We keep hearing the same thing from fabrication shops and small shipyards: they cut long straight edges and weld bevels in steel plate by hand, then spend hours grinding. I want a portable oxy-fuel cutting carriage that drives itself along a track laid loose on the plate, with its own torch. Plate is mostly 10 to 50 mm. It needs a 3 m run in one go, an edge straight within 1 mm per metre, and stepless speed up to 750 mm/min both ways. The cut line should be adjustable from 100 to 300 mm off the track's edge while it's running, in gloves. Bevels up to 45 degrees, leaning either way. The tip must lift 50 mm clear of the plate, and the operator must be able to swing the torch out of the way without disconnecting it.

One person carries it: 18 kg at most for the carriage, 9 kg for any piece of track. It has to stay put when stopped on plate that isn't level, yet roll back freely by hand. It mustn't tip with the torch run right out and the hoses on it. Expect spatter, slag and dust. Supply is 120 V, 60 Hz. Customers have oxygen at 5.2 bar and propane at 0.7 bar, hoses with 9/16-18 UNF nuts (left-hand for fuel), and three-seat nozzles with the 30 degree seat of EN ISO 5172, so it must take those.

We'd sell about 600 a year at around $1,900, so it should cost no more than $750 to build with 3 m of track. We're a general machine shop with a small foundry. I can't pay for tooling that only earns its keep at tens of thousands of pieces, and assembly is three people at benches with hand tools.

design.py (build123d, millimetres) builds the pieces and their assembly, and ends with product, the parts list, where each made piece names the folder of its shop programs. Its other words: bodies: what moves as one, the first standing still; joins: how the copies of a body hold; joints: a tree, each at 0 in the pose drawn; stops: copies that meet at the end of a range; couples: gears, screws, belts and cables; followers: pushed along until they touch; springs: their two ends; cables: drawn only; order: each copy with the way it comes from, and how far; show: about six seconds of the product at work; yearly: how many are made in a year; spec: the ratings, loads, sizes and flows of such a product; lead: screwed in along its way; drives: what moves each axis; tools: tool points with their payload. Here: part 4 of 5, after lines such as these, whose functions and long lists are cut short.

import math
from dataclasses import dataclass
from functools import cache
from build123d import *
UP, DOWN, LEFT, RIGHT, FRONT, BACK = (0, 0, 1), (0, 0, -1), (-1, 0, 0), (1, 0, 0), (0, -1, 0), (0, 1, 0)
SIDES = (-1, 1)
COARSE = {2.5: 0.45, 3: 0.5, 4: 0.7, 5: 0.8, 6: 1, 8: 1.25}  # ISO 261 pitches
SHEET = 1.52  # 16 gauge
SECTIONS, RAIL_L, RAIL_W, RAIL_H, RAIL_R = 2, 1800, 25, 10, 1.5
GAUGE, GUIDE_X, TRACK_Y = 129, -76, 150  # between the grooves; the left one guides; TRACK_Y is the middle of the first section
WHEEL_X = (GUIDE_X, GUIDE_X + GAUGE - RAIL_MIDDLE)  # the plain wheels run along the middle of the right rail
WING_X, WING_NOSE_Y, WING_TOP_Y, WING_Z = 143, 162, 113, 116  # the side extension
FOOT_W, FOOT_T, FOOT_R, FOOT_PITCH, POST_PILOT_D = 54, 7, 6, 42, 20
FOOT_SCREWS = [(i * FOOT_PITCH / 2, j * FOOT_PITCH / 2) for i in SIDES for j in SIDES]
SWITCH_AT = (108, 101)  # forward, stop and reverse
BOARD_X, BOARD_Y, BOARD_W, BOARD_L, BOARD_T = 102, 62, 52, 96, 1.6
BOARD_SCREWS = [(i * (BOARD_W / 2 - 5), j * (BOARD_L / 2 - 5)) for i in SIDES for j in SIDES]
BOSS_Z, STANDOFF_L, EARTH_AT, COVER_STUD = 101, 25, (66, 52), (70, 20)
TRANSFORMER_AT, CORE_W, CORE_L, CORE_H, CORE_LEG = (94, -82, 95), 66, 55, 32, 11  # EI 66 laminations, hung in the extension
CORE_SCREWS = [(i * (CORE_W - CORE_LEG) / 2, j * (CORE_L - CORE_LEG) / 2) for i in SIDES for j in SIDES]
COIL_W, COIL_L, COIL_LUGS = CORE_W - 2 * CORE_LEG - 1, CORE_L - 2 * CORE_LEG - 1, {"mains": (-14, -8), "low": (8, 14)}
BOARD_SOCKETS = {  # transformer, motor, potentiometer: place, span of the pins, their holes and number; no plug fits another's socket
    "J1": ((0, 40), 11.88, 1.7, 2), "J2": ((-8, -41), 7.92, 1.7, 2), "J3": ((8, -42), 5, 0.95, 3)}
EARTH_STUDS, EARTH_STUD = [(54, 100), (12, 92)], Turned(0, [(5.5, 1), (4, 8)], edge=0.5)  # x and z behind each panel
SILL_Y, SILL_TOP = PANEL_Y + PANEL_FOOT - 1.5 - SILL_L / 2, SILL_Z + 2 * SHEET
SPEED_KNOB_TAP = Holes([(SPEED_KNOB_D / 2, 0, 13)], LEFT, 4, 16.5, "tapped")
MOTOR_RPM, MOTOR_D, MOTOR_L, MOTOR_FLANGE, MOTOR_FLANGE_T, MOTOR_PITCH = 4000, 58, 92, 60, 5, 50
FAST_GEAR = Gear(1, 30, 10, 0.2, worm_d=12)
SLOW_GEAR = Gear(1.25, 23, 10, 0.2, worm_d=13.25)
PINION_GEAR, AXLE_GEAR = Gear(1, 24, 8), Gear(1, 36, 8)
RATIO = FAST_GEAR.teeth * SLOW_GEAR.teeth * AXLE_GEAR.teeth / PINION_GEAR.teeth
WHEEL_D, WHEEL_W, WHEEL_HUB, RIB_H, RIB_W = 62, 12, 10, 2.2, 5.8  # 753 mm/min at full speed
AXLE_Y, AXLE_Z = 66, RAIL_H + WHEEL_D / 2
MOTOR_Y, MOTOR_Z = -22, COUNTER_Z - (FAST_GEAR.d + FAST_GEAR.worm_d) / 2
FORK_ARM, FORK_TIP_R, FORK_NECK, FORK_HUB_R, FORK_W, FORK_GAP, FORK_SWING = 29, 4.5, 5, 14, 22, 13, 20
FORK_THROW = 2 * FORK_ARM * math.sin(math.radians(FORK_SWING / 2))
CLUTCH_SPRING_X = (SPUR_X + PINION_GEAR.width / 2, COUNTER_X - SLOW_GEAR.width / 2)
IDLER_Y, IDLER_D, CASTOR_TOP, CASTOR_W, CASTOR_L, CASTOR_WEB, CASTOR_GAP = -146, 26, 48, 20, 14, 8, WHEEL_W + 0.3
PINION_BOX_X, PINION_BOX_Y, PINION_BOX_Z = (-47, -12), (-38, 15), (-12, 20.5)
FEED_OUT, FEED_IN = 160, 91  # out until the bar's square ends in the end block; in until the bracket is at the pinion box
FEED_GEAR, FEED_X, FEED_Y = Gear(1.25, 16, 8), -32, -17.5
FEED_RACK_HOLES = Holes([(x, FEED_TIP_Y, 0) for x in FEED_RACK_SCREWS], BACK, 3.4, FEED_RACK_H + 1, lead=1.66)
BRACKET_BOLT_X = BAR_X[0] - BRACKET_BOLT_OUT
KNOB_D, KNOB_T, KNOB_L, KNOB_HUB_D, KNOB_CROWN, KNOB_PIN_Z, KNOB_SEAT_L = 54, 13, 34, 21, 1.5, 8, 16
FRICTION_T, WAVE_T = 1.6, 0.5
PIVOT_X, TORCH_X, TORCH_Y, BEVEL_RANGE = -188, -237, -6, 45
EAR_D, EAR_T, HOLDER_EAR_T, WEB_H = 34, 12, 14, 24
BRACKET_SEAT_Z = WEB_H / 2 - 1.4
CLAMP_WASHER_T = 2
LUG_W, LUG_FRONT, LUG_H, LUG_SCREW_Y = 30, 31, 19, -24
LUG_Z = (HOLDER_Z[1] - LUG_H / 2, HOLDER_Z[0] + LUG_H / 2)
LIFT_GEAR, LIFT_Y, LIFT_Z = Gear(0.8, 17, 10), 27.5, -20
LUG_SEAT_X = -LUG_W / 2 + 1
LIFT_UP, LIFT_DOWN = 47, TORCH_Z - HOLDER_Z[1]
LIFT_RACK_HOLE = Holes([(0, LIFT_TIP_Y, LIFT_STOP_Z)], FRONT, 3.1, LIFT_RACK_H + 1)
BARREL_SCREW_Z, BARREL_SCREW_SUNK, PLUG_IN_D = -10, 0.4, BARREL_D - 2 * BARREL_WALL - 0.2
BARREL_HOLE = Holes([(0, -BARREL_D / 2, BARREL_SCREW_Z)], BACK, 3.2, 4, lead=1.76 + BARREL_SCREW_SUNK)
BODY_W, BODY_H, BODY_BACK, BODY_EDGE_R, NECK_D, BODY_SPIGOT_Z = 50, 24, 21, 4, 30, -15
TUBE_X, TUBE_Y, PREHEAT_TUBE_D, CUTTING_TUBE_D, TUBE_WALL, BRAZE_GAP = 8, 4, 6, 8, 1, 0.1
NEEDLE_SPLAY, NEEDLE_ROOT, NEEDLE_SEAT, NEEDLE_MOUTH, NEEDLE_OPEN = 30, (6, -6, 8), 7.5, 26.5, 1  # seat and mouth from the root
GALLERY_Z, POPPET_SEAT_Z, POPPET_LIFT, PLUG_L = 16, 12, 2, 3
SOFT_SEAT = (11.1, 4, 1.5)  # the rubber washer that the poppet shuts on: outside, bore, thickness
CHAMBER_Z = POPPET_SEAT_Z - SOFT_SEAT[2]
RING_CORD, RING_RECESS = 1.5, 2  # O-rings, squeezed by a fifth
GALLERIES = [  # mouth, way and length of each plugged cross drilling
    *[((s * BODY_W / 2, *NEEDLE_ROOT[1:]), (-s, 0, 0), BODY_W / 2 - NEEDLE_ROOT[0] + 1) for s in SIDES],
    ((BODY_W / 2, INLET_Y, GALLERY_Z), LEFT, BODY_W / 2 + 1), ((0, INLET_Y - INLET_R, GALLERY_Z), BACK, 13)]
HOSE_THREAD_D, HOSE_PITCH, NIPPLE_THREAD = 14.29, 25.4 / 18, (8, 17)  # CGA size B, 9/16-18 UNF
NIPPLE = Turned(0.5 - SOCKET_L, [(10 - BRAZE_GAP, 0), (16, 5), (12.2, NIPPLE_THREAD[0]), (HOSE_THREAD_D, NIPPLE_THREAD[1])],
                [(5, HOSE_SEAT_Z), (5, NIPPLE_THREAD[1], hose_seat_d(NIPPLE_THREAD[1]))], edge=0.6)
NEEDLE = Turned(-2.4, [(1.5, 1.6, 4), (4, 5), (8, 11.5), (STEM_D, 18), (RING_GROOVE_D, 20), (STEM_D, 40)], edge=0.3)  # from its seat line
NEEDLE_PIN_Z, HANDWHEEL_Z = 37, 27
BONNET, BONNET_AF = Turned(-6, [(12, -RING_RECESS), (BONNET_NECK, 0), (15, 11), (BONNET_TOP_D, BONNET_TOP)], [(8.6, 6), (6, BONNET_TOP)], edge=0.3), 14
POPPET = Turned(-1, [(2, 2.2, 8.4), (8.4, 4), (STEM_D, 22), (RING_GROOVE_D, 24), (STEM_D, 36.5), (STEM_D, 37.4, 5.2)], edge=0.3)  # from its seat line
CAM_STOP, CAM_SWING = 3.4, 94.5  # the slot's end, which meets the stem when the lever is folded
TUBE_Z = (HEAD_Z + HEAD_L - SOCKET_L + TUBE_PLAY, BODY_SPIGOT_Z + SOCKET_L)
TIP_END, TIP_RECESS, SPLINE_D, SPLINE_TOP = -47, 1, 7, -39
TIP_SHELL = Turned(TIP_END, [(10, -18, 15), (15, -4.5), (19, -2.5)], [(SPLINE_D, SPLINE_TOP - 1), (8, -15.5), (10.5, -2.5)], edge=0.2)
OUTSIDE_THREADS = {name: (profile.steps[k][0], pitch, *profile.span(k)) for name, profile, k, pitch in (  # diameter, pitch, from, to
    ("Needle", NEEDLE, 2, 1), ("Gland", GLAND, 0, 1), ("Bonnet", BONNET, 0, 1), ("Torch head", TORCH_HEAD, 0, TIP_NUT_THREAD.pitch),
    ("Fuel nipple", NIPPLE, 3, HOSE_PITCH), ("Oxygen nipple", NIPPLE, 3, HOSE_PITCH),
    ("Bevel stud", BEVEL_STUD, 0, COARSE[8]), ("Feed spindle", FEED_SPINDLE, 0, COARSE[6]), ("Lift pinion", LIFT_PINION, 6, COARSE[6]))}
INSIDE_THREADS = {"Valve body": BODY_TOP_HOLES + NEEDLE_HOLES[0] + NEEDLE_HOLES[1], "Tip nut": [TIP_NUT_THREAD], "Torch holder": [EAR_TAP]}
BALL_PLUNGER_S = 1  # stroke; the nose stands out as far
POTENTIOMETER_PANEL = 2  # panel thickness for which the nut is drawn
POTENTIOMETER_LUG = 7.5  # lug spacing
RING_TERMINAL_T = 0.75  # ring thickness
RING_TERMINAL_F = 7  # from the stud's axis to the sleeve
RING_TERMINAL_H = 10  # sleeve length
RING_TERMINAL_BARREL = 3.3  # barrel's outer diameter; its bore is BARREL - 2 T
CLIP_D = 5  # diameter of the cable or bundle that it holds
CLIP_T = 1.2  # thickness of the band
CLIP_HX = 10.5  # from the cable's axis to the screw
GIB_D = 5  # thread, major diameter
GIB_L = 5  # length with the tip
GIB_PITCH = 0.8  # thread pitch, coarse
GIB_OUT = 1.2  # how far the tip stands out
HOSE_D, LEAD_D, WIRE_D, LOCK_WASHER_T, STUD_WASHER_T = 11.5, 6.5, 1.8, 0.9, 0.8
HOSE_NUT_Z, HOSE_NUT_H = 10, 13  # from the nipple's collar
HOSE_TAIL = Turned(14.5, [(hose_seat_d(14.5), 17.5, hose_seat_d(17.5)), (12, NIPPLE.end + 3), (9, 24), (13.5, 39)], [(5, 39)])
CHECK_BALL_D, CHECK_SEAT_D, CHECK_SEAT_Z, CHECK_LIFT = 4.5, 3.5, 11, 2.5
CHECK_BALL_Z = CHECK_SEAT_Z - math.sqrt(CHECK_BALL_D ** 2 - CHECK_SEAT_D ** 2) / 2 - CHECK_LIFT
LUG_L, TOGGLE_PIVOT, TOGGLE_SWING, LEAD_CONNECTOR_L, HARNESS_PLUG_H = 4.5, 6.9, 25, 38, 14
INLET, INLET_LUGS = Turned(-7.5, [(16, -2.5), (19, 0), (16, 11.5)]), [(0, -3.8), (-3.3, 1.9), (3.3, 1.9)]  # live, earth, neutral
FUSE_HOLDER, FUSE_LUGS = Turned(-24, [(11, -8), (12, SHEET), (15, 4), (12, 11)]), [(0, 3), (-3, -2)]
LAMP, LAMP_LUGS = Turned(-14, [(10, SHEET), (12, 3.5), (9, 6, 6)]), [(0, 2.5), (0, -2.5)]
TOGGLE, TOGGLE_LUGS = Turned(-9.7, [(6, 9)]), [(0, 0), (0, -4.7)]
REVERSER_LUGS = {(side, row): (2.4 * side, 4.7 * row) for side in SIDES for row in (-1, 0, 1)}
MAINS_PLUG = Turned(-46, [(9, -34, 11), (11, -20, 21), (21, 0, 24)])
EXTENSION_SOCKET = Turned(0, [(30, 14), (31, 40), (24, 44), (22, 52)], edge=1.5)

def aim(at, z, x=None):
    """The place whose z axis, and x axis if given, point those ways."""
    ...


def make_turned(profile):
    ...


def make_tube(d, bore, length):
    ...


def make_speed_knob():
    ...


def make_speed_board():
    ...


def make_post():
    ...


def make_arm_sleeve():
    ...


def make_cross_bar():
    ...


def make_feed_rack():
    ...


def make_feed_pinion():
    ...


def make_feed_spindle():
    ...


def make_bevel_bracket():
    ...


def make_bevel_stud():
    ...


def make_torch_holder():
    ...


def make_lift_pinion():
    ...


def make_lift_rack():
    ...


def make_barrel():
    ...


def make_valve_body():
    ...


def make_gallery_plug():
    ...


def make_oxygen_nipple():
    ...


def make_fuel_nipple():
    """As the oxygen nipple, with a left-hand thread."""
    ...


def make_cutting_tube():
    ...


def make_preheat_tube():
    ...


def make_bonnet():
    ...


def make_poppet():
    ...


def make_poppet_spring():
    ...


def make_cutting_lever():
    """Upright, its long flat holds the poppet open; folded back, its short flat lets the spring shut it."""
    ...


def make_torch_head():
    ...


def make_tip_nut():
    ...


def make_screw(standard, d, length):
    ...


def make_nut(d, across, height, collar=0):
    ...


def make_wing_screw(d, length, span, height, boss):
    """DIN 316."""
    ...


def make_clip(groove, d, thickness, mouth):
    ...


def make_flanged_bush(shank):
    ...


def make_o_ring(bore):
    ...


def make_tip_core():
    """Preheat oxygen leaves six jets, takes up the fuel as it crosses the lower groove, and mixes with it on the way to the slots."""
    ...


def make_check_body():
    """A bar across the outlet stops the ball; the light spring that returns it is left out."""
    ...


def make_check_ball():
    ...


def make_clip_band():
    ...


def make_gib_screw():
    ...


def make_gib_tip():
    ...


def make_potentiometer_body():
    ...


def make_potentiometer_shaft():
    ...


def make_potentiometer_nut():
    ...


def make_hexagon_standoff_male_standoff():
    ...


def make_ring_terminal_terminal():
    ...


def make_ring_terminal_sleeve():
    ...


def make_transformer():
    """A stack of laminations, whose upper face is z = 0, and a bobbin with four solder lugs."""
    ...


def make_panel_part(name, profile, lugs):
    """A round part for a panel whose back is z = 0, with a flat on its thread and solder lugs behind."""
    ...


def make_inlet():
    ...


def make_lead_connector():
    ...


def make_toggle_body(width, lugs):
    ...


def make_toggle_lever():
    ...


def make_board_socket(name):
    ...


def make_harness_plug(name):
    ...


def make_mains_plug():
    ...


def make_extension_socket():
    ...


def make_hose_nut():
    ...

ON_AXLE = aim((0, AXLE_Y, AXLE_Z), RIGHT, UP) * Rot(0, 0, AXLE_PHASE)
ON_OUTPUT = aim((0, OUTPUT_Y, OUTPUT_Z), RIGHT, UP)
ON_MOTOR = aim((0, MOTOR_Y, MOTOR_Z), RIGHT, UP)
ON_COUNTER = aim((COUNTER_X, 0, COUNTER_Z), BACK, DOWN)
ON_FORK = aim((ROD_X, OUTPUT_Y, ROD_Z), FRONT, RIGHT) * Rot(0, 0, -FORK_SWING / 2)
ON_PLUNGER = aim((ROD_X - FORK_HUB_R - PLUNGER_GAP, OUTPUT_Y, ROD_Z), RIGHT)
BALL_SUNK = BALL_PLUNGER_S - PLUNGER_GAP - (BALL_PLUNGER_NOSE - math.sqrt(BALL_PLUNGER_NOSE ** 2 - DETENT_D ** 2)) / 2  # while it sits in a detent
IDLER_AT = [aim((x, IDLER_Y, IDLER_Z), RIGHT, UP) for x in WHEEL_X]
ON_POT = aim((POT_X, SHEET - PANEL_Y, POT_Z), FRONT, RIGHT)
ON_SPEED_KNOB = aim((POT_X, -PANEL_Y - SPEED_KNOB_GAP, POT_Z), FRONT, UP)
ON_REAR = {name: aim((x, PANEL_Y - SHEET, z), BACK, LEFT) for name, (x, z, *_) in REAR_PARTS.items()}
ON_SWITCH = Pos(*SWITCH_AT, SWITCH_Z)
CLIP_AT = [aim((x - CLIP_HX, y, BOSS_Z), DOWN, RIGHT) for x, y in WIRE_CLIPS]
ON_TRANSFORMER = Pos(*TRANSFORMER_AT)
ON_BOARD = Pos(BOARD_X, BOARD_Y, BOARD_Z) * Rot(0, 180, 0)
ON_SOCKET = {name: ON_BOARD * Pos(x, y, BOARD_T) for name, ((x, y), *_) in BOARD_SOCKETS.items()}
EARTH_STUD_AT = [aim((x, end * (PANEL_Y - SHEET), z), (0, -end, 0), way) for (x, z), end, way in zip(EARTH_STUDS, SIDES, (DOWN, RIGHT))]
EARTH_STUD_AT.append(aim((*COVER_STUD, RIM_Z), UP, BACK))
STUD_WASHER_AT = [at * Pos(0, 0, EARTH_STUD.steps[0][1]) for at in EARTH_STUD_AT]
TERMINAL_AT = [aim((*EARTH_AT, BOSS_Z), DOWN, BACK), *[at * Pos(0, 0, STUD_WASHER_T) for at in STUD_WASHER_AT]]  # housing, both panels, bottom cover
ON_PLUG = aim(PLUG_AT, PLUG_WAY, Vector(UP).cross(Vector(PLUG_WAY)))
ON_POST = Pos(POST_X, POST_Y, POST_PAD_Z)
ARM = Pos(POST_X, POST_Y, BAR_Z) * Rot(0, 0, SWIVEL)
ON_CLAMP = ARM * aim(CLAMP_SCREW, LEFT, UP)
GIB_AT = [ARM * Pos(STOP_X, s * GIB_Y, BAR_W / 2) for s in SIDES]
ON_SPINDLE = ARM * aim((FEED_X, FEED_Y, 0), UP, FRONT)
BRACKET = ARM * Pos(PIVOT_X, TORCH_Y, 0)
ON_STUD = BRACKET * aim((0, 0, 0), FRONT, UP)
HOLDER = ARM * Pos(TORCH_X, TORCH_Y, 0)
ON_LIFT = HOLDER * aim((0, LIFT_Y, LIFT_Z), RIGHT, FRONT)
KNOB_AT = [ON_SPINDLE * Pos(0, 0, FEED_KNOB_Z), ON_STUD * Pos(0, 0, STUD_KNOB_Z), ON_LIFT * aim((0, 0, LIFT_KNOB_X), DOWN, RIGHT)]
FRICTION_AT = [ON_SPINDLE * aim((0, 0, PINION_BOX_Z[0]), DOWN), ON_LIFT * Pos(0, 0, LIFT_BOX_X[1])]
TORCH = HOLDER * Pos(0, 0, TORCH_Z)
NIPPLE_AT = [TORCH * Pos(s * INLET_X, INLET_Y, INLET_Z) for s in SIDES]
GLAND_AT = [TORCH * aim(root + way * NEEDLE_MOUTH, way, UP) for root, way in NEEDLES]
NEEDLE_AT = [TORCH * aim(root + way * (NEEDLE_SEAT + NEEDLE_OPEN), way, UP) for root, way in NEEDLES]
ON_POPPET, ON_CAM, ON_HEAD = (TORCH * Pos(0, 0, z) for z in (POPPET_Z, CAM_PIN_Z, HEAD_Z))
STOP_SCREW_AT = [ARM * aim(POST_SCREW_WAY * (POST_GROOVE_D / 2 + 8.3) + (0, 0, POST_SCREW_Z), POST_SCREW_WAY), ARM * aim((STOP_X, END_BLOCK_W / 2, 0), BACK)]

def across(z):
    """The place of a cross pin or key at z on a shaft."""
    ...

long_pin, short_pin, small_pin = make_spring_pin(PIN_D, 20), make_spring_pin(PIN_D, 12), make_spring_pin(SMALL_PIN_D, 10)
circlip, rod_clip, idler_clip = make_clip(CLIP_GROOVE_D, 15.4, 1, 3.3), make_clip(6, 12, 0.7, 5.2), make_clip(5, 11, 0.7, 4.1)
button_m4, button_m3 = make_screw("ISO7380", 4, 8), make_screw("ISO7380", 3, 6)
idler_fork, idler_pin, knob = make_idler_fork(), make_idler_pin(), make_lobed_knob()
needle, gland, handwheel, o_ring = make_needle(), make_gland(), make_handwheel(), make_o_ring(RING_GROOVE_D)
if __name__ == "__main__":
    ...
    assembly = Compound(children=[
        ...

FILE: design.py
        *[at * Pos(0, 0, -5) * make_tube(10, 6, 10) for at in IDLER_AT],  # Idler bush
        *[at * Pos(0, 0, -CASTOR_W / 2) * idler_pin for at in IDLER_AT],  # Idler pin
        *[at * Pos(0, 0, CASTOR_W / 2 + 0.15) * idler_clip for at in IDLER_AT],  # Idler clip
        *[Pos(x, IDLER_Y, SILL_TOP) * make_tube(10, 5.3, 1) for x in WHEEL_X],  # Fork washer
        *[Pos(x, IDLER_Y, SILL_TOP + 1) * make_screw("ISO7380", 5, 25) for x in WHEEL_X],  # Fork bolt
        ON_POT * make_potentiometer_body(),  # Potentiometer body-1
        ON_POT * make_potentiometer_shaft(),  # Potentiometer shaft-1
        ON_POT * Pos(0, 0, SHEET - POTENTIOMETER_PANEL) * make_potentiometer_nut(),  # Potentiometer nut-1
        ON_SPEED_KNOB * make_speed_knob(),  # Speed knob-1
        ON_SPEED_KNOB * across(SPEED_KNOB_TAP.at[0][2]) * Pos(0, 0, 13) * make_screw("ISO4026", 4, 10),  # Knob set screw-1
        ON_SWITCH * make_toggle_body(12.2, REVERSER_LUGS.values()),  # Direction switch-1
        ON_SWITCH * Pos(0, 0, TOGGLE_PIVOT) * make_toggle_lever(),  # Direction toggle-1
        Pos(*SWITCH_AT, WING_Z) * make_nut(6, 8, 2),  # Direction switch nut-1
        ON_REAR["inlet"] * make_inlet(),  # Mains inlet-1
        ON_REAR["inlet"] * Pos(0, 0, SHEET) * make_nut(16, 18, 2),  # Inlet nut-1
        ON_REAR["inlet"] * make_lead_connector(),  # Lead connector-1
        ON_REAR["fuse"] * make_panel_part("fuse", FUSE_HOLDER, FUSE_LUGS),  # Fuse holder-1
        ON_REAR["fuse"] * Pos(0, 0, -2.5) * make_nut(12, 14, 2.5),  # Fuse holder nut-1
        ON_REAR["lamp"] * make_panel_part("lamp", LAMP, LAMP_LUGS),  # Pilot lamp-1
        ON_REAR["lamp"] * Pos(0, 0, -2) * make_nut(10, 12, 2),  # Pilot lamp nut-1
        ON_REAR["toggle"] * make_toggle_body(7.9, TOGGLE_LUGS),  # Mains switch-1
        ON_REAR["toggle"] * Pos(0, 0, TOGGLE_PIVOT) * Rot(-TOGGLE_SWING / 2, 0, 0) * make_toggle_lever(),  # Mains toggle-1
        ON_REAR["toggle"] * Pos(0, 0, SHEET) * make_nut(6, 8, 2),  # Mains switch nut-1
        ON_TRANSFORMER * make_transformer(),  # Transformer-1
        *[ON_TRANSFORMER * aim((x, y, -CORE_H), DOWN) * make_screw("ISO4762", 4, 40) for x, y in CORE_SCREWS],  # Transformer screw
        ON_BOARD * make_speed_board(),  # Speed board-1
        *[ON_BOARD * Pos(x, y, -STANDOFF_L) * make_hexagon_standoff_male_standoff() for x, y in BOARD_SCREWS],  # Standoff
        *[ON_BOARD * Pos(x, y, BOARD_T) * button_m3 for x, y in BOARD_SCREWS],  # Board screw
        ON_SOCKET["J1"] * make_board_socket("J1"),  # Board socket-1
        ON_SOCKET["J2"] * make_board_socket("J2"),  # Motor socket-1
        ON_SOCKET["J3"] * make_board_socket("J3"),  # Speed socket-1
        ON_SOCKET["J1"] * make_harness_plug("J1"),  # Harness plug-1
        ON_SOCKET["J2"] * make_harness_plug("J2"),  # Motor plug-1
        ON_SOCKET["J3"] * make_harness_plug("J3"),  # Speed plug-1
        *[at * make_clip_band() for at in CLIP_AT],  # Wire clip
        *[at * Pos(CLIP_HX, 0, 2 * CLIP_T + 0.2) * button_m4 for at in CLIP_AT],  # Clip screw
        *[at * make_ring_terminal_terminal() for at in TERMINAL_AT],  # Earth terminal
        *[at * make_ring_terminal_sleeve() for at in TERMINAL_AT],  # Earth terminal sleeve
        *[at * Pos(0, 0, RING_TERMINAL_T) * make_clip(4.1, 7.6, LOCK_WASHER_T, 0.4) for at in TERMINAL_AT],  # Lock washer
        TERMINAL_AT[0] * Pos(0, 0, RING_TERMINAL_T + LOCK_WASHER_T) * button_m4,  # Earth screw-1
        *[at * make_turned(EARTH_STUD) for at in EARTH_STUD_AT],  # Earth stud
        *[at * make_tube(9, 4.3, STUD_WASHER_T) for at in STUD_WASHER_AT],  # Stud washer
        *[at * Pos(0, 0, RING_TERMINAL_T + LOCK_WASHER_T) * make_nut(4, 7, 3.2) for at in TERMINAL_AT[1:]],  # Earth nut
        ON_PLUG * make_mains_plug(),  # Mains plug-1
        ON_PLUG * make_extension_socket(),  # Extension socket-1
        ON_POST * make_post(),  # Post-1
        *[ON_POST * Pos(x, y, FOOT_T) * make_screw("ISO4762", 5, 16) for x, y in FOOT_SCREWS],  # Post screw
        ARM * make_arm_sleeve(),  # Arm sleeve-1
        *[at * make_screw("ISO4026", 5, 8) for at in STOP_SCREW_AT],  # Stop screw
        ON_CLAMP * make_wing_screw(6, 30, 33, 17, 13),  # Swivel lock screw-1
        *[at * make_gib_screw() for at in GIB_AT],  # Gib screw
        *[at * make_gib_tip() for at in GIB_AT],  # Gib tip
        ARM * make_cross_bar(),  # Cross bar-1
        ARM * make_feed_rack(),  # Feed rack-1
        *[ARM * aim(at, FRONT) * make_screw("ISO10642", 3, 10) for at in FEED_RACK_HOLES.at],  # Feed rack screw
        ON_SPINDLE * make_feed_pinion(),  # Feed pinion-1

        ON_SPINDLE * make_feed_spindle(),  # Feed spindle-1
        ON_SPINDLE * Pos(0, 0, PINION_BOX_Z[1]) * make_flanged_bush(7),  # Spindle bush-1
        *[at * knob for at in KNOB_AT],  # Lobed knob
        *[at * across(KNOB_PIN_Z) * long_pin for at in KNOB_AT],  # Knob pin
        *[at * make_tube(12, 6.4, FRICTION_T) for at in FRICTION_AT],  # Friction washer
        *[at * Pos(0, 0, FRICTION_T) * make_tube(12, 6.4, WAVE_T) for at in FRICTION_AT],  # Wave washer
        *[at * Pos(0, 0, FRICTION_T + WAVE_T + 0.1) * make_nut(6, 10, 5.2, 1.8) for at in FRICTION_AT],  # Spindle nut
        BRACKET * make_bevel_bracket(),  # Bevel bracket-1
        ARM * Pos(BRACKET_BOLT_X, 0, BRACKET_SEAT_Z) * make_screw("ISO4017", 5, 35),  # Bracket bolt-1
        ARM * aim((BRACKET_BOLT_X, 0, -BRACKET_SEAT_Z), DOWN) * make_nut(5, 8, 4.7),  # Bracket nut-1
        ON_STUD * make_bevel_stud(),  # Bevel stud-1
        ON_STUD * Pos(0, 0, EAR_T) * make_tube(20, 10.5, CLAMP_WASHER_T),  # Clamp washer-1
        HOLDER * make_torch_holder(),  # Torch holder-1
        *[HOLDER * aim((LUG_SEAT_X, LUG_SCREW_Y, z), LEFT, wings) * make_wing_screw(5, 30, 26, 16, 11) for z, wings in zip(LUG_Z, (BACK, UP))],  # Collar screw
        ON_LIFT * make_lift_pinion(),  # Lift pinion-1
        TORCH * make_barrel(),  # Barrel-1
        TORCH * aim(BARREL_HOLE.at[0], FRONT) * Pos(0, 0, -BARREL_SCREW_SUNK) * make_screw("ISO10642", 3, 8),  # Barrel screw-1
        TORCH * make_lift_rack(),  # Lift rack-1
        TORCH * aim(LIFT_RACK_HOLE.at[0], BACK) * make_screw("ISO4762", 3, 12),  # Lift rack screw-1
        TORCH * make_valve_body(),  # Valve body-1
        *[TORCH * aim(at, way) * make_gallery_plug() for at, way, _ in GALLERIES],  # Gallery plug
        NIPPLE_AT[0] * make_fuel_nipple(),  # Fuel nipple-1
        NIPPLE_AT[1] * make_oxygen_nipple(),  # Oxygen nipple-1
        *[at * make_check_body() for at in NIPPLE_AT],  # Check valve
        *[at * Pos(0, 0, CHECK_BALL_Z) * make_check_ball() for at in NIPPLE_AT],  # Check ball
        NIPPLE_AT[0] * Rot(0, 0, 30) * make_hose_nut(),  # Fuel hose nut-1
        NIPPLE_AT[1] * Rot(0, 0, 30) * make_hose_nut(),  # Oxygen hose nut-1
        NIPPLE_AT[0] * make_turned(HOSE_TAIL),  # Fuel hose tail-1
        NIPPLE_AT[1] * make_turned(HOSE_TAIL),  # Oxygen hose tail-1
        *[at * needle for at in NEEDLE_AT],  # Needle
        *[at * gland for at in GLAND_AT],  # Gland
        *[at * Pos(0, 0, -RING_RECESS / 2) * make_o_ring(8.5) for at in GLAND_AT],  # Gland ring
        *[at * Pos(0, 0, HANDWHEEL_Z) * handwheel for at in NEEDLE_AT],  # Handwheel
        *[at * Pos(0, 0, sum(groove) / 2) * o_ring for at, groove in zip([*NEEDLE_AT, ON_POPPET], (NEEDLE.span(4), NEEDLE.span(4), POPPET.span(3)))],  # O-ring
        *[at * small_pin for at in (*[at * across(NEEDLE_PIN_Z) for at in NEEDLE_AT], ON_CAM * across(0))],  # Valve pin
        TORCH * Pos(0, 0, BODY_H) * make_bonnet(),  # Bonnet-1
        TORCH * Pos(0, 0, BODY_H - RING_RECESS / 2) * make_o_ring(10.5),  # Bonnet ring-1
        TORCH * Pos(0, 0, CHAMBER_Z) * make_tube(*SOFT_SEAT),  # Poppet seat-1
        ON_POPPET * make_poppet(),  # Poppet-1
        ON_POPPET * Pos(0, 0, POPPET.steps[1][1]) * make_poppet_spring(),  # Poppet spring-1
        ON_CAM * make_cutting_lever(),  # Cutting lever-1
        TORCH * Pos(0, 0, TUBE_Z[0]) * make_cutting_tube(),  # Cutting tube-1
        *[TORCH * Pos(s * TUBE_X, TUBE_Y, TUBE_Z[0]) * make_preheat_tube() for s in SIDES],  # Preheat tube
        ON_HEAD * make_torch_head(),  # Torch head-1
        ON_HEAD * make_tip_core(),  # Tip core-1
        ON_HEAD * make_turned(TIP_SHELL),  # Tip shell-1
        ON_HEAD * make_tip_nut(),  # Tip nut-1
    ])


# ================================================================ product
def point(place, *at):
    return [round(v, 3) for v in (place * Pos(*(at or (0, 0, 0)))).position]


def heading(place, way=UP):
    return [round(v, 6) for v in (place * Pos(way)).position - place.position]


def copies(name, *numbers):
    return [f"{name}-{n}" for n in numbers]


def each(name, count):
    return copies(name, *range(1, count + 1))


def one(*names):
    return [f"{name}-1" for name in names]


def thread(male, d, pitch, start, end):
    return {"male": male, "d": d, "pitch": pitch, "from": list(start), "to": list(end)}


def made(material, finish, *names, **more):
    def threads(name):
        outside = [thread(True, d, pitch, (0, 0, z0), (0, 0, z1)) for piece, (d, pitch, z0, z1) in OUTSIDE_THREADS.items() if piece == name]
        inside = [thread(False, h.d, h.pitch, at, Vector(at) + Vector(h.way) * h.depth) for h in INSIDE_THREADS.get(name, []) if h.kind == "tapped" for at in h.at]
        return {"threads": outside + inside} if outside + inside else {}
    return {name: {"folder": name.lower().replace(" ", "_"), "material": material, "finish": finish, **threads(name), **more} for name in names}


def bought(what, material, finish, grams, *threads, **more):
    """A thread is (male, diameter, pitch, from z, to z)."""
    listed = [thread(male, d, pitch, (0, 0, z0), (0, 0, z1)) for male, d, pitch, z0, z1 in threads]
    return {"bought": what, "material": material, "finish": finish, "grams": grams, **({"threads": listed} if listed else {}), **more}


def joint(name, kind, on, moves, place, way=UP, **more):
    return {"name": name, "type": kind, "on": on, "moves": moves, "at": point(place), "axis": heading(place, way), **more}


def put(names, way=None, travel=40, place=Location()):
    step = {"put": [names] if isinstance(names, str) else names}
    return {**step, "from": heading(place, way), "travel": travel} if way else step


def cable(d, finish, *stops):
    """A stop is a point on the carriage, or (body, point); the cable runs smoothly through them."""
    stops = [stop if isinstance(stop[0], str) else ("carriage", stop) for stop in stops]
    places = [Vector(*at) for _, at in stops]
    legs = [(b - a).normalized() for a, b in zip(places, places[1:])]
    ways = [(a + b).normalized() for a, b in zip([legs[0], *legs], [*legs, legs[-1]])]
    return {"d": d, "finish": finish, "through": [[body, list(at), [round(v, 3) for v in way]] for (body, at), way in zip(stops, ways)]}


def wire(colour, start, *way_and_end):
    """start and end each give a terminal and a point straight out from it."""
    return cable(WIRE_D, f"{colour} plastic", *start, *way_and_end[:-1], *reversed(way_and_end[-1]))


def lug(name, k):
    profile, lugs = {"inlet": (INLET, INLET_LUGS), "fuse": (FUSE_HOLDER, FUSE_LUGS), "lamp": (LAMP, LAMP_LUGS), "toggle": (TOGGLE, TOGGLE_LUGS)}[name]
    return [point(ON_REAR[name], *lugs[k], profile.start - LUG_L - out) for out in (0, 8)]


def earth(k):
    return [point(TERMINAL_AT[k], RING_TERMINAL_F + RING_TERMINAL_H + out, 0, RING_TERMINAL_BARREL / 2) for out in (0, 8)]


def earthed(k):
    """The steps that fit an earth terminal and its lock washer."""
    return [put(names, UP, 100, TERMINAL_AT[k]) for names in ([f"Earth terminal-{k + 1}", f"Earth terminal sleeve-{k + 1}"], f"Lock washer-{k + 1}")]


def pole(name, side):
    return [point(ON_SOCKET[name], side * BOARD_SOCKETS[name][1] / 2, 0, HARNESS_PLUG_H + out) for out in (0, 4)]


def reverser_lug(side, row):
    return [point(ON_SWITCH, *REVERSER_LUGS[side, row], TOGGLE.start - LUG_L - out) for out in (0, 4)]


def coil_lug(winding, k):
    return [point(ON_TRANSFORMER, COIL_LUGS[winding][k], COIL_L / 2 + LUG_L + out, CORE_LEG / 2) for out in (0, 8)]


def motor_lead(side):
    return [(98 + 3 * side, MOTOR_Y, MOTOR_Z + MOTOR_D / 2 + out) for out in (0, 3)]


def clipped(k, across, up, way):
    """A wire's place in a clip, which it passes this way along y."""
    return [point(CLIP_AT[k], across, -way * along, CLIP_T + CLIP_D / 2 - up) for along in (-16, -7, 7, 16)]


def pot_lug(x):
    return [point(ON_POT, x, -21, -3.8 - out) for out in (0, 8)]


def hose(colour, nipple, arch, beside):
    trail = [(-35, 640), (10, 830), (110, 930), (200, 885), (210, 780), (150, 735), (95, 790), (95, 900), (210, 1040), (420, 1100), (590, 1035)]
    heights = [HOSE_D / 2 + lift for lift in (12, 12, 2, 0, 0, 0, 2, 16, 0, 0, 0)]
    return cable(HOSE_D, f"{colour} rubber", *[("torch", point(nipple, 0, 0, HOSE_TAIL.end + up)) for up in (0, 3)],
                 *[("arm", at) for at in arch], *[(x + beside, y - beside / 2, z) for (x, y), z in zip(trail, heights)])


PAINT, ALLOY, BLACK, DARK = "#b4b7ba paint", "aluminium", "#1c1a1a paint", "blackened steel"
MOTOR = "permanent-magnet DC motor 24 V 1.3 A 24 W, 4000 rpm, 58 mm, square flange"
TRANSFORMER = "safety transformer 120 V 60 Hz to 18 V, 50 VA, EI 66 x 32, split bobbin with thermal fuse"
POT = "rotary potentiometer 24 mm, 250k linear, insulating round shaft 25, M8"
REVERSER = "miniature toggle switch with separate M6 panel nut and flatted bush, DPDT on-off-on, 3 A 250 V"
MAINS_SWITCH = "miniature toggle switch with separate M6 panel nut and flatted bush, SPST on-off, 3 A 250 V"
MAINS_INLET = "round metal mains connector 16 mm, flatted panel inlet, 2 pins and leading earth, 250 V 7 A"
FUSE = "panel fuse holder M12, flatted, with fuse 5 x 20, T 1 A 250 V"
PILOT = "panel indicator lamp 10 mm, neon, 120 V AC"
CONNECTORS = {  # socket and plug: what they are
    ("Board socket", "Harness plug"): "JST VH, 4 ways with the outer 2 fitted, 250 V 10 A",
    ("Motor socket", "Motor plug"): "JST VH, 3 ways with the outer 2 fitted, 250 V 10 A",
    ("Speed socket", "Speed plug"): "JST XH, 3 ways, 250 V 3 A"}
SOCKETS, PLUGS = (one(*names) for names in zip(*CONNECTORS))
TIP = "three-seat cutting nozzle PNME 1/16 in, two-piece, for propane, 30 degree seat to EN ISO 5172"
CHECK = "non-return valve cartridge 8 s6 x 12 for oxygen and fuel gas, brass, FKM ball, opens at 0.02 bar"
GIB = "set screw with brass tip M5 x 5, socket 2.5"
RING = "crimp ring terminal M4, red, 0.5-1.5 mm2"
PLUNGER = "ball plunger M6 x 14, slot, steel, 7 to 14 N"
HOSE_END = "{} hose end, nut 9/16-18 UNF {}-hand, with tail and ferrule for 6 mm hose"
TRAVEL = (TRACK_Y - RAIL_L / 2 - IDLER_Y + 20, TRACK_Y + (SECTIONS - 0.5) * RAIL_L - AXLE_Y - 20)
FEED_RATE, LIFT_RATE = math.pi * FEED_GEAR.d / 360, math.pi * LIFT_GEAR.d / 360  # mm a degree
READY_TO_SWIVEL = {"swivel lock": 180, "height knob": -200, "feed knob": 120}
MOTOR_TORQUE, GEAR_EFFICIENCY = 24 / (MOTOR_RPM * math.tau / 60), 0.2  # N m; two worm stages at 0.45
PULL = round(MOTOR_TORQUE * RATIO * GEAR_EFFICIENCY / (WHEEL_D / 2000))  # N at the rim
BEARINGS = [copies("Bearing inner ring", n) + copies("Bearing outer ring", n) for n in range(1, 5)]
TRACK_WELDS = [[a, b, "weld"] for k in range(SECTIONS) for a, b in [  # MIG, in a jig
    *[(f"Tie-{4 * k + n}", f"Rail-{2 * k + m}") for n in range(1, 5) for m in (1, 2)],
    (f"Tongue-{k + 1}", f"Tie-{4 * k + 4}"), (f"Peg-{k + 1}", f"Tie-{4 * k + 1}")]]

product = {
    "name": "Rail-guided oxy-fuel cutting carriage",
    "yearly": 600,
    "pieces": {
        **made("mild steel S235", "#66686e steel", "Rail", "Tie", "Tongue", "Peg"),
        **made("aluminium A356", PAINT, "Housing"),
        **made("aluminium A356", ALLOY, "Gearcase", "Arm sleeve", "Bevel bracket", "Torch holder", "Lobed knob", "Clutch lever"),
        **made("aluminium 6061-T6", ALLOY, "Speed knob"),
        **made("aluminium 5052-H32", ALLOY, "Gearcase lid"),
        **made("aluminium 5052-H32", "#4a4745 paint", "Rating plate"),
        **made("steel DC01", BLACK, "Control panel", "Mains panel", "Bottom cover"),
        **made("steel DC01", "zinc steel", "Sill plate", "Bearing retainer", "Wheel hood"),
        **made("steel DC01", "#5c554d paint", "Heat shield"),
        **made("stainless steel 304", "stainless steel", "Poppet spring"),
        **made("stainless steel 303", "stainless steel", "Needle", "Poppet"),
        **made("spring steel", "steel", "Clutch spring"),
        **made("card", "card", "Gasket"),
        **made("steel C45", "steel", "Fast worm", "Slow worm", "Output shaft", "Sliding pinion", "Axle", "Axle gear", "Clutch fork", "Feed pinion"),
        **made("steel C45", "zinc steel", "Guide wheel", "Plain wheel"),
        **made("steel C45", "chrome", "Cross bar"),
        **made("steel C45", DARK, "Feed rack", "Lift pinion", "Guide idler", "Plain idler", "Idler fork"),
        **made("free-cutting steel 11SMnPb30", "zinc steel", "Axle spacer", "Clutch rod", "Idler pin", "Post", "Feed spindle", "Bevel stud"),
        **made("phosphor bronze", "bronze", "Fast worm wheel", "Slow worm wheel"),
        **made("brass C360", "brass", "Valve body", "Gallery plug", "Fuel nipple", "Oxygen nipple", "Gland", "Handwheel", "Bonnet",
               "Cutting lever", "Lift rack", "Torch head", "Tip nut"),
        **made("brass C260", "brass", "Barrel", "Cutting tube", "Preheat tube"),
        **made("FR4", "green plastic", "Speed board"),
        **{name: {"bought": size} for name, size in {
            "Panel screw": "ISO7380 M4x10", "Lid screw": "ISO7380 M4x10", "Cover screw": "ISO10642 M4x10", "Retainer screw": "ISO7380 M4x8",
            "Earth screw": "ISO7380 M4x8", "Shield screw": "ISO7380 M4x16", "Plate screw": "ISO7380 M3x6", "Board screw": "ISO7380 M3x6",
            "Pad screw": "ISO7045 M5x8", "Motor screw": "ISO4762 M4x12", "Transformer screw": "ISO4762 M4x40",
            "Fork bolt": "ISO7380 M5x25", "Fork washer": "ISO7089 M5",
            "Feed rack screw": "ISO10642 M3x10", "Barrel screw": "ISO10642 M3x8", "Lift rack screw": "ISO4762 M3x12",
            "Bracket bolt": "ISO4017 M5x35", "Bracket nut": "ISO4032 M5", "Clamp washer": "ISO7089 M10", "Friction washer": "ISO7089 M6",
            "Wave washer": "DIN137 M6", "Spindle nut": "ISO7040 M6", "Rod clip": "DIN6799 6", "Idler clip": "DIN6799 5",
            "Earth nut": "ISO4032 M4", "Stud washer": "ISO7089 M4", "Hood screw": "ISO7380 M4x6", "Clip screw": "ISO7380 M4x8", "Dowel": "ISO2338 4x12",
            "Bearing inner ring": "BEARING 6001", "Bearing outer ring": "BEARING 6001"}.items()},
        **{name: {"bought": size, "finish": DARK} for name, size in {
            "Gearcase bolt": "ISO4762 M5x20", "Post screw": "ISO4762 M5x16", "Stop screw": "ISO4026 M5x8", "Knob set screw": "ISO4026 M4x10"}.items()},
        **{name: {"bought": f"ORING {bore}x1.5", "material": "rubber FKM"} for name, bore in (("O-ring", 3.5), ("Gland ring", 8.5), ("Bonnet ring", 10.5))},
        "Poppet seat": bought("flat sealing washer 4 x 11 x 1.5, FKM 80 Shore A", "rubber FKM", "black rubber", 0.23),
        "Tip core": bought(TIP, "brass", "brass", 26),
        "Tip shell": bought(TIP, "copper", "copper", 34),
        "Check valve": bought(CHECK, "brass", "brass", 2.4),
        "Check ball": bought(CHECK, "rubber FKM", "black rubber", 0.09),
        "Panel seal": bought("edge seal for 1.5 mm sheet, self-adhesive EPDM channel, 40 Shore A, 270 long", "rubber EPDM", "black rubber", 6),
        "Wire clip": bought("nylon P-clip 5 mm, 10 wide, M4, black", "PA6", "black plastic", 0.6, flexible=True),
        "Gib screw": bought(GIB, "steel, 45H", DARK, 0.35, (True, GIB_D, GIB_PITCH, GIB_OUT, GIB_L)),
        "Gib tip": bought(GIB, "brass", "brass", 0.088),
        "Spark lighter": bought("flint spark lighter for gas torches", "steel", "zinc steel", 40, prop=True),
        "Shield spacer": bought("aluminium spacer 8 x 4.3 x 8", ALLOY, ALLOY, 0.8),
        "Key": bought("parallel key DIN6885 A 4 x 4 x 10, steel C45", "steel C45", "steel", 1.1),
        "Circlip": bought("shaft circlip DIN 471 12 x 1", "spring steel", DARK, 0.5, flexible=True),
        **{name: bought(f"slotted spring pin ISO 8752 {size}, heavy duty", "spring steel", DARK, grams, flexible=True)
           for name, size, grams in (("Drive pin", "3 x 20", 0.7), ("Knob pin", "3 x 20", 0.7), ("Lever pin", "3 x 12", 0.4), ("Valve pin", "2 x 10", 0.15))},
        "Shaft bush": bought("flanged sintered bush 10 x 16 x 16, flange 22 x 3", "sintered bronze", "bronze", 16.5),
        "Spindle bush": bought("flanged sintered bush 10 x 16 x 10, flange 22 x 3", "sintered bronze", "bronze", 11.6),
        "Idler bush": bought("sintered bronze bush 6 x 10 x 10", "sintered bronze", "bronze", 3.3),
        "Thrust washer": bought("shim ring DIN 988 10 x 16 x 1", "steel", "steel", 0.9),
        "Plunger body": bought(PLUNGER, "mild steel", DARK, 2.36, (True, 6, 1, -14, 0)),
        "Plunger ball": bought(PLUNGER, "hardened steel", "steel", 0.175),
        "Swivel lock screw": bought("wing screw M6 x 30, DIN 316, zinc steel", "steel", "zinc steel", 16.9, (True, 6, 1, -30, 0)),
        "Collar screw": bought("wing screw M5 x 30, high wings, zinc steel", "steel", "zinc steel", 10.5, (True, 5, 0.8, -30, 0)),
        "Transformer": bought(TRANSFORMER, "steel", DARK, 930),
        "Motor stator": bought(MOTOR, "steel", BLACK, 800),
        "Motor rotor": bought(MOTOR, "steel", "copper", 480),
        "Potentiometer body": bought(POT, "zinc steel", "zinc steel", 20, (True, 8, 0.75, 1, 8)),
        "Potentiometer shaft": bought(POT, "PA6", "black plastic", 0.9),
        "Potentiometer nut": bought(POT, "brass", "nickel", 1.5, (False, 8, 0.75, 2, 4.5)),
        "Direction switch": bought(REVERSER, "brass", "nickel", 4.4, (True, 6, 0.75, 0.5, TOGGLE.end)),
        "Direction toggle": bought(REVERSER, "brass", "chrome", 0.9),
        "Direction switch nut": bought(REVERSER, "brass", "nickel", 0.4, (False, 6, 0.75, 0, 2)),
        "Mains inlet": bought(MAINS_INLET, "zinc", "nickel", 12, (True, 16, 1, 0, INLET.end)),
        "Inlet nut": bought(MAINS_INLET, "brass", "nickel", 1.4, (False, 16, 1, 0, 2)),
        "Lead connector": bought("round metal mains connector 16 mm, cable end with cord clamp, 250 V 7 A", "zinc", "nickel", 22, (False, 16, 1, 5, INLET.end)),
        "Fuse holder": bought(FUSE, "bakelite", "black plastic", 7, (True, 12, 1, -8, 0)),
        "Fuse holder nut": bought(FUSE, "PA6", "black plastic", 0.3, (False, 12, 1, 0, 2.5)),
        "Pilot lamp": bought(PILOT, "PC", "red plastic", 3, (True, 10, 0.75, LAMP.start, 0)),
        "Pilot lamp nut": bought(PILOT, "brass", "nickel", 0.8, (False, 10, 0.75, 0, 2)),
        "Mains switch": bought(MAINS_SWITCH, "brass", "nickel", 3.4, (True, 6, 0.75, 0.5, TOGGLE.end)),
        "Mains toggle": bought(MAINS_SWITCH, "brass", "chrome", 0.9),
        "Mains switch nut": bought(MAINS_SWITCH, "brass", "nickel", 0.4, (False, 6, 0.75, 0, 2)),
        "Standoff": bought("male-female hexagon standoff M3 x 25 + 6, 5.5 across flats, brass", "brass", "brass", 5.5,
                           (True, 3, 0.5, -6, -0.75), (False, 3, 0.5, STANDOFF_L - 6, STANDOFF_L)),
        **{name: bought(f"keyed connector {what}, {half}", "PA6", "white plastic", 0.9)
           for pair, what in CONNECTORS.items() for name, half in zip(pair, ("header", "housing"))},
        "Earth terminal": bought(RING, "copper", "tin", 0.56),
        "Earth terminal sleeve": bought(RING, "PVC", "red plastic", 0.08),
        "Earth stud": bought("weld stud M4 x 8, ISO 13918 PT, steel 4.8, copper plated", "mild steel S235", "copper", 0.75, (True, 4, 0.7, 2, EARTH_STUD.end)),
        "Lock washer": bought("spring lock washer M4, DIN 127 B, 4.1 x 7.6 x 0.9", "spring steel", "zinc steel", 0.2),
        "Mains plug": bought("NEMA mains plug 5-15P, moulded on cord SVT 18/3, 10 A", "PVC", "#2c3540 plastic", 30),
        "Extension socket": bought("extension lead's socket NEMA 5-15R", "PVC", "#d2ab62 plastic", 45),
        # the threads of the fuel nut and its nipple are left-handed, and are listed without a hand
        "Fuel hose nut": bought(HOSE_END.format("fuel", "left"), "brass", "brass", 12, (False, HOSE_THREAD_D, HOSE_PITCH, HOSE_NUT_Z, NIPPLE.end + 3)),
        "Fuel hose tail": bought(HOSE_END.format("fuel", "left"), "brass", "nickel", 18),
        "Oxygen hose nut": bought(HOSE_END.format("oxygen", "right"), "brass", "brass", 12, (False, HOSE_THREAD_D, HOSE_PITCH, HOSE_NUT_Z, NIPPLE.end + 3)),
        "Oxygen hose tail": bought(HOSE_END.format("oxygen", "right"), "brass", "nickel", 18),
    },
    "bodies": {
        "track": each("Rail", 2 * SECTIONS),
        "carriage": [
            *one("Housing", "Control panel", "Mains panel", "Sill plate", "Bottom cover", "Heat shield", "Rating plate", "Spark lighter", "Gearcase",
                 "Gasket", "Gearcase lid", "Wheel hood", "Motor stator", "Plunger body", "Potentiometer body", "Potentiometer nut", "Direction switch",
                 "Direction switch nut", "Mains inlet", "Inlet nut", "Lead connector", "Fuse holder", "Fuse holder nut", "Pilot lamp", "Pilot lamp nut",
                 "Mains switch", "Mains switch nut", "Transformer", "Speed board", "Earth screw", "Post"), *SOCKETS, *PLUGS,
            *[copy for name in ("Shield spacer", "Shield screw", "Idler fork", "Idler pin", "Idler clip", "Fork washer", "Fork bolt", "Panel seal", "Dowel",
                                "Hood screw") for copy in each(name, 2)],
            *[copy for name in ("Bearing retainer", "Earth stud", "Stud washer", "Earth nut", "Wire clip", "Clip screw") for copy in each(name, 3)],
            *[copy for name in ("Panel screw", "Cover screw", "Plate screw", "Pad screw", "Lid screw", "Gearcase bolt", "Motor screw", "Post screw",
                                "Bearing outer ring", "Shaft bush", "Thrust washer", "Standoff", "Board screw", "Earth terminal", "Earth terminal sleeve",
                                "Lock washer", "Transformer screw") for copy in each(name, 4)],
            *each("Retainer screw", 6)],
        "axle": [*one("Axle", "Axle gear", "Guide wheel", "Plain wheel"), *each("Axle spacer", 3), *each("Circlip", 2), *each("Key", 3), *copies("Bearing inner ring", 3, 4)],
        "output shaft": [*one("Output shaft", "Slow worm wheel", "Clutch spring"), "Key-4", "Drive pin-2"],
        "sliding pinion": one("Sliding pinion"),
        "countershaft": one("Slow worm", "Fast worm wheel", "Drive pin"),
        "rotor": [*one("Motor rotor", "Fast worm"), *each("Bearing inner ring", 2)],
        "clutch": [*one("Clutch rod", "Clutch fork", "Clutch lever"), *each("Rod clip", 2), *each("Lever pin", 2), "Drive pin-3"],
        "detent ball": one("Plunger ball"),
        "guide idler": one("Guide idler", "Idler bush"),
        "plain idler": ["Plain idler-1", "Idler bush-2"],
        "speed knob": one("Speed knob", "Potentiometer shaft", "Knob set screw"),
        "reverser": one("Direction toggle"),
        "toggle": one("Mains toggle"),
        "plug": one("Mains plug", "Extension socket"),
        "arm": [*one("Arm sleeve", "Spindle bush"), *each("Stop screw", 2), *each("Gib screw", 2), *each("Gib tip", 2)],
        "swivel lock": one("Swivel lock screw"),
        "feed knob": one("Feed spindle", "Feed pinion", "Lobed knob", "Knob pin", "Friction washer", "Wave washer", "Spindle nut"),
        "bar": [*one("Cross bar", "Feed rack", "Bevel bracket", "Bracket bolt", "Bracket nut"), *each("Feed rack screw", 2)],
        "holder": ["Torch holder-1", *each("Collar screw", 2)],
        "bevel knob": ["Bevel stud-1", "Clamp washer-1", "Lobed knob-2", "Knob pin-2"],
        "height knob": ["Lift pinion-1", "Lobed knob-3", "Knob pin-3", "Friction washer-2", "Wave washer-2", "Spindle nut-2"],
        "torch": [
            *one("Barrel", "Barrel screw", "Lift rack", "Valve body", "Fuel nipple", "Oxygen nipple", "Fuel hose nut", "Oxygen hose nut", "Fuel hose tail",
                 "Oxygen hose tail", "Bonnet", "Bonnet ring", "Poppet spring", "Cutting tube", "Torch head", "Tip core", "Tip shell", "Tip nut"),
            *one("Lift rack screw", "Poppet seat"), *each("Check valve", 2), *each("Gallery plug", 4), *each("Gland", 2), *each("Gland ring", 2), *each("Preheat tube", 2)],
        **{f"{gas} needle": [f"{name}-{n}" for name in ("Needle", "Handwheel", "O-ring", "Valve pin")] for n, gas in ((1, "fuel"), (2, "oxygen"))},
        "fuel check ball": ["Check ball-1"],
        "oxygen check ball": ["Check ball-2"],
        "poppet": ["Poppet-1", "O-ring-3", "Valve pin-3"],
        "cutting lever": one("Cutting lever"),
    },
    "joins": [
        *TRACK_WELDS,
        *[[stud, panel, "weld"] for stud, panel in zip(each("Earth stud", 3), one("Control panel", "Mains panel", "Bottom cover"))],  # by capacitor discharge
        *[[seal, panel, "glue"] for seal, panel in zip(each("Panel seal", 2), one("Control panel", "Mains panel"))],
        ["Spark lighter-1", "Housing-1", "rests"],
        # sintered bushes, dowels and spring pins are sold oversize, and are drawn at their fitted size
        ["Spindle bush-1", "Arm sleeve-1", "press"],
        *[[copy, "Gearcase-1", "press"] for copy in each("Shaft bush", 4) + each("Dowel", 2)],
        *[[f"Bearing inner ring-{n}", "Fast worm-1" if n < 3 else "Axle-1", "press"] for n in range(1, 5)],
        ["Idler bush-1", "Guide idler-1", "press"], ["Idler bush-2", "Plain idler-1", "press"],
        *[[pin, hub, "press"] for pin, hub in zip(
            each("Drive pin", 3) + each("Lever pin", 2) + each("Knob pin", 3) + each("Valve pin", 3),
            one("Fast worm wheel", "Slow worm wheel", "Clutch fork", "Clutch lever", "Clutch lever") + each("Lobed knob", 3) + each("Handwheel", 2) + one("Poppet"))],
        *[[socket, "Speed board-1", "solder"] for socket in SOCKETS],
        *[[plug, socket, "press"] for plug, socket in zip(PLUGS, SOCKETS)],  # sprung contacts and a latch
        ["Extension socket-1", "Mains plug-1", "press"],  # sprung contacts
        ["Lift rack-1", "Barrel-1", "solder"],  # soft solder, which leaves the teeth hard
        # silver brazed by torch, in a jig that holds valve body and head by their holes for the barrel's two screws
        *[[copy, "Valve body-1", "solder"] for copy in one("Fuel nipple", "Oxygen nipple") + each("Gallery plug", 4)],
        *[[copy, end, "solder"] for copy in one("Cutting tube") + each("Preheat tube", 2) for end in one("Valve body", "Torch head")],
        *[[valve, nipple, "press"] for valve, nipple in zip(each("Check valve", 2), one("Fuel nipple", "Oxygen nipple"))],
        ["Poppet seat-1", "Valve body-1", "press"],
    ],
    "joints": [
        joint("travel", "slide", "track", "carriage", Pos(GUIDE_X, 0, RAIL_H), BACK, range=TRAVEL, lifts_off=True),
        joint("axle", "hinge", "carriage", "axle", ON_AXLE),
        joint("output shaft", "hinge", "carriage", "output shaft", ON_OUTPUT),
        joint("countershaft", "hinge", "carriage", "countershaft", ON_COUNTER),
        joint("motor", "hinge", "carriage", "rotor", ON_MOTOR),
        joint("clutch", "hinge", "carriage", "clutch", ON_FORK, range=[0, FORK_SWING], holds_by=one("Plunger ball", "Clutch fork")),
        joint("pinion shift", "slide", "output shaft", "sliding pinion", ON_OUTPUT, range=[0, FORK_THROW]),
        joint("detent", "slide", "carriage", "detent ball", ON_PLUNGER, DOWN, range=[-BALL_SUNK, BALL_PLUNGER_S - BALL_SUNK]),
        joint("guide idler", "hinge", "carriage", "guide idler", IDLER_AT[0]),
        joint("plain idler", "hinge", "carriage", "plain idler", IDLER_AT[1]),
        joint("speed", "hinge", "carriage", "speed knob", ON_POT, range=[-150, 150]),
        joint("direction", "hinge", "carriage", "reverser", ON_SWITCH * Pos(0, 0, TOGGLE_PIVOT), RIGHT, range=[-TOGGLE_SWING / 2, TOGGLE_SWING / 2]),
        joint("mains", "hinge", "carriage", "toggle", ON_REAR["toggle"] * Pos(0, 0, TOGGLE_PIVOT), RIGHT, range=[0, TOGGLE_SWING]),
        joint("hanging plug", "ball", "carriage", "plug", ON_PLUG * Pos(0, 0, MAINS_PLUG.start), slack=True),
        # the arm turns all round; on its way to the other side the torch is raised over the rails, and run out round the extension's corners
        joint("swivel", "hinge", "carriage", "arm", ARM, after=READY_TO_SWIVEL, holds_by=one("Arm sleeve", "Post")),
        joint("swivel lock", "screw", "arm", "swivel lock", ON_CLAMP, pitch=COARSE[6], range=[0, 11 * 360], comes_out=True),
        joint("cross feed", "slide", "arm", "bar", ARM, RIGHT, range=[-FEED_OUT, FEED_IN]),
        joint("feed knob", "hinge", "arm", "feed knob", ON_SPINDLE, range=[-FEED_IN / FEED_RATE, FEED_OUT / FEED_RATE], holds_by=one("Friction washer", "Arm sleeve")),
        joint("bevel", "hinge", "bar", "holder", BRACKET, BACK, range=[-BEVEL_RANGE, BEVEL_RANGE], after={"bevel lock": 90}, holds_by=one("Torch holder", "Bevel bracket")),
        joint("bevel lock", "screw", "holder", "bevel knob", ON_STUD, pitch=COARSE[8], range=[0, 12 * 360], comes_out=True),
        joint("height", "slide", "holder", "torch", HOLDER, range=[-LIFT_DOWN, LIFT_UP], holds_by=one("Torch holder", "Barrel")),
        joint("height knob", "hinge", "holder", "height knob", ON_LIFT, range=[-LIFT_UP / LIFT_RATE, LIFT_DOWN / LIFT_RATE], holds_by=["Friction washer-2", "Torch holder-1"]),
        *[joint(f"{gas} valve", "screw", "torch", f"{gas} needle", at, pitch=1, range=[-360 * NEEDLE_OPEN, 360]) for gas, at in zip(("fuel", "oxygen"), NEEDLE_AT)],
        joint("poppet", "slide", "torch", "poppet", ON_POPPET, range=[-POPPET_LIFT, 0.9]),
        *[joint(f"{gas} check", "slide", "torch", f"{gas} check ball", at, range=[0, CHECK_LIFT], holds_by="load") for gas, at in zip(("fuel", "oxygen"), NIPPLE_AT)],
        joint("cutting oxygen", "hinge", "poppet", "cutting lever", ON_CAM, LEFT, range=[0, CAM_SWING], holds_by=one("Cutting lever", "Bonnet")),
    ],
    "stops": [
        {"joint": "cutting oxygen", "at": 0, "between": one("Cutting lever", "Bonnet")},
        {"joint": "cutting oxygen", "at": CAM_SWING, "between": one("Cutting lever", "Poppet")},
        *[{"joint": "clutch", "at": at, "between": ["Lever pin-2", "Control panel-1"]} for at in (0, FORK_SWING)],
        *[{"joint": "cross feed", "at": at, "between": ["Stop screw-2", "Cross bar-1"]} for at in (-FEED_OUT, FEED_IN)],
        *[{"joint": "height", "at": at, "between": one(name, "Torch holder")} for at, name in ((-LIFT_DOWN, "Valve body"), (LIFT_UP, "Lift rack screw"))],
    ],

    "couples": [
        {"follows": "axle", "drive": "travel", "between": ["Plain wheel-1", "Rail-2"], "friction": True},
        {"follows": "guide idler", "drive": "travel", "between": one("Guide idler", "Rail"), "friction": True},
        {"follows": "plain idler", "drive": "travel", "between": ["Plain idler-1", "Rail-2"], "friction": True},
        {"follows": "output shaft", "drive": "axle", "ratio": -AXLE_GEAR.teeth / PINION_GEAR.teeth, "between": one("Sliding pinion", "Axle gear")},
        {"follows": "countershaft", "drive": "output shaft", "ratio": SLOW_GEAR.teeth, "between": one("Slow worm", "Slow worm wheel")},
        {"follows": "motor", "drive": "countershaft", "ratio": FAST_GEAR.teeth, "between": one("Fast worm", "Fast worm wheel")},
        {"follows": "cross feed", "drive": "feed knob", "ratio": -FEED_RATE, "between": one("Feed rack", "Feed pinion")},
        {"follows": "height", "drive": "height knob", "ratio": -LIFT_RATE, "between": one("Lift rack", "Lift pinion")},
    ],
    "followers": [
        {"joint": "pinion shift", "between": one("Sliding pinion", "Clutch fork"), "toward": -1},
        {"joint": "detent", "between": one("Plunger ball", "Clutch fork"), "toward": -1},
        {"joint": "poppet", "between": one("Cutting lever", "Bonnet"), "toward": -1},
    ],
    "springs": [
        {"copy": "Clutch spring-1", "from": ["sliding pinion", point(ON_OUTPUT, 0, 0, CLUTCH_SPRING_X[0])], "to": ["output shaft", point(ON_OUTPUT, 0, 0, CLUTCH_SPRING_X[1])]},
        {"copy": "Poppet spring-1", "from": ["poppet", point(ON_POPPET, 0, 0, POPPET.steps[1][1])], "to": ["torch", point(TORCH, 0, 0, BODY_H + BONNET.bore[0][1])]},
    ],
    # the pull of motor and gearing; the wheels slip at about 20 N, which guards the gears
    "drives": [{"joint": "travel", "by": one("Motor stator", "Motor rotor"), "rated": PULL, "peak": PULL, "speed": round(MOTOR_RPM / RATIO * math.pi * WHEEL_D / 60, 1)}],
    "tools": [{"on": "Tip shell-1", "at": point(ON_HEAD, 0, 0, TIP_END), "payload_kg": 0.3}],
    # Mains, 120 V 60 Hz, 0.5 A: plug - lead - inlet; live through the 1 A fuse and the mains switch to the lamp and the transformer; neutral to both;
    #   earth to its own screw in the housing, and to a stud on each panel and on the bottom cover.
    # Secondary, 18 V AC, 2.8 A: transformer - J1 - the board's bridge and reservoir, 24 V DC; from that 12 V, 5 mA, for the timer.
    # Armature, up to 24 V DC, 1.3 A: the board's 10 kHz chopper - J2 - the direction switch's middle tabs; its crossed outer tabs - motor.
    # Speed setting: J3 pins 1, 2 and 3 - the potentiometer's anticlockwise end, wiper and clockwise end, so that clockwise is faster.
    # The mains switch, or the direction switch's middle position, stops the drive; there is no brake, encoder or sensor.
    # Gas: oxygen at 5.2 bar and propane at 0.7 bar, from regulators that carry the flashback arrestors; a non-return valve in each inlet of the torch.
    "cables": [
        hose("#7a4440", NIPPLE_AT[0], [(-254, 60, 399), (-219, 110, 394), (-176, 170, 371), (-141, 230, 310), (-110, 300, 212), (-80, 390, 94), (-58, 500, 30)], -7),
        hose("#35664f", NIPPLE_AT[1], [(-212, 52, 398), (-165, 120, 383), (-117, 190, 341), (-77, 260, 266), (-63, 320, 171), (-56, 400, 86), (-42, 500, 30)], 7),
        cable(LEAD_D, "#33363b rubber", *[point(ON_REAR["inlet"], 0, 0, LEAD_CONNECTOR_L + out) for out in (0, 14)], (66, 192, 122), (62, 165, 146), (50, 100, 148),
              (26, 46, 160), (23, 10, 146), (14, -24, 129), (-14, -38, 127), (-42, -38, 138), (-68, -26, 160),
              *[("arm", at) for at in ((-96, 8, 177), (-108, 31, 200), (-94, 18, 225), (-80, -22, 225), (-66, -44, 196), (-46, -42, 163))],
              (-20, -31, 146), (4, -6, 144),
              *[("arm", at) for at in ((4, 26, 160), (0, 33, 198), (1, 2, 221), (2, -28, 196), (-12, -43, 158))],
              (-36, -48, 135), (-60, -28, 131), (-68, 6, 143),
              *[("arm", at) for at in ((-66, 34, 178), (-46, 28, 216), (-34, 0, 227), (-35, -28, 225), (-41, -49, 201))],
              (-54, -55, 169), (-59, -60, 142), (-84, -70, 128), (-114, -74, 117), (-129, -54, 128), (-114, -24, 150), (-92, -10, 162), (-72, -34, 174),
              point(ON_PLUG, 0, 0, MAINS_PLUG.start - 22), ("plug", point(ON_PLUG, 0, 0, MAINS_PLUG.start))),
        cable(LEAD_D, "black rubber", *[("plug", point(ON_PLUG, 0, 0, EXTENSION_SOCKET.end + out)) for out in (0, 8)], (-10, -190, 68), (28, -170, 40), (72, -164, 42),
              (122, -146, 38), (153, -110, 22), (162, -30, 4), (190, 400, 4), (230, 640, 4), (330, 1000, 4)),
        wire("black", lug("inlet", 0), (66, 80, 94), (66, 71, 88), (66, 74, 81), lug("fuse", 0)),
        wire("black", lug("fuse", 1), (68, 68, 77), (58, 62, 88), (48, 72, 100), lug("toggle", 0)),
        wire("black", lug("toggle", 1), (43, 85, 97), (42, 78, 91), (43, 83, 85), lug("lamp", 0)),
        wire("white", lug("inlet", 2), (58, 86, 95), (53, 77, 88), (49, 81, 81), lug("lamp", 1)),
        wire("black", lug("toggle", 1), (54, 80, 99), (66, 66, 92), (72, 50, 91), (73, 28, 96), *clipped(2, -1.1, 0, -1), coil_lug("mains", 0)),
        wire("white", lug("inlet", 2), (66, 84, 101), (74, 72, 97), (75, 50, 95), (75, 28, 98), *clipped(2, 1.1, 0, -1), coil_lug("mains", 1)),
        *[wire("brown", coil_lug("low", k), (113 + s * 1.5, -25, 102), (116 + s * 1.2, 20, 96), (116.5 + s * 1.2, 70, 86), (116.5 + s * 1.2, 106, 83),
               (112 + s * 4, 115, 72), (106 + s * 6, 113, 54), pole("J1", -s)) for k, s in enumerate(SIDES)],
        wire("green", lug("inlet", 1), earth(0)),
        wire("green", lug("inlet", 1), (63, 89, 105), (55, 97, 98), (47, 109, 92), earth(2)),
        wire("green", earth(0), (58, 86, 98), (50, 77, 97), (52, 30, 97), *clipped(1, -1.4, 0, -1), (55, -60, 94), (55, -84, 82), (54, -100, 68), (54, -110, 68), earth(1)),
        wire("green", earth(0), (65, 86, 92), (63, 80, 84), (63, 66, 66), (72, 74, 38), (84, 72, 24), (74, 58, 19), earth(3)),
        *[wire(colour, pole("J2", -s), (108 + 3 * s, 15.5, 51), (106 + 2 * s, 10.3, 57), (102 + s, 9.5, 80), *clipped(0, s, -1, 1),
               (104 + 2 * s, 84, 86), (107 + 2.4 * s, 97, 86), reverser_lug(s, 0)) for s, colour in zip(SIDES, ("blue", "red"))],
        *[wire(colour, motor_lead(s), (98 + 2 * s, -15, 98), *clipped(0, s, 1, 1), (103 + 2 * s, 80, 89), (107 + 2.4 * s, 91, 88), reverser_lug(s, -1))
          for s, colour in zip(SIDES, ("blue", "red"))],
        *[wire(colour, reverser_lug(s, -1), (SWITCH_AT[0] - 3 * s, SWITCH_AT[1] - 2, 86 + 1.5 * s), reverser_lug(-s, 1)) for s, colour in zip(SIDES, ("blue", "red"))],
        *[wire("yellow", pole("J3", -s), (86, 18 + 2.2 * s, 50), (72 + 2.2 * s, 14, 62), (66 + 2.2 * s, 8, 88), *clipped(1, 0 if s else 1.4, 1.4 * s, -1),
               (60, -58, 91 + 2.2 * s), (44 - 4 * s, -88, 76), pot_lug(-s * POTENTIOMETER_LUG)) for s in (-1, 0, 1)],
    ],
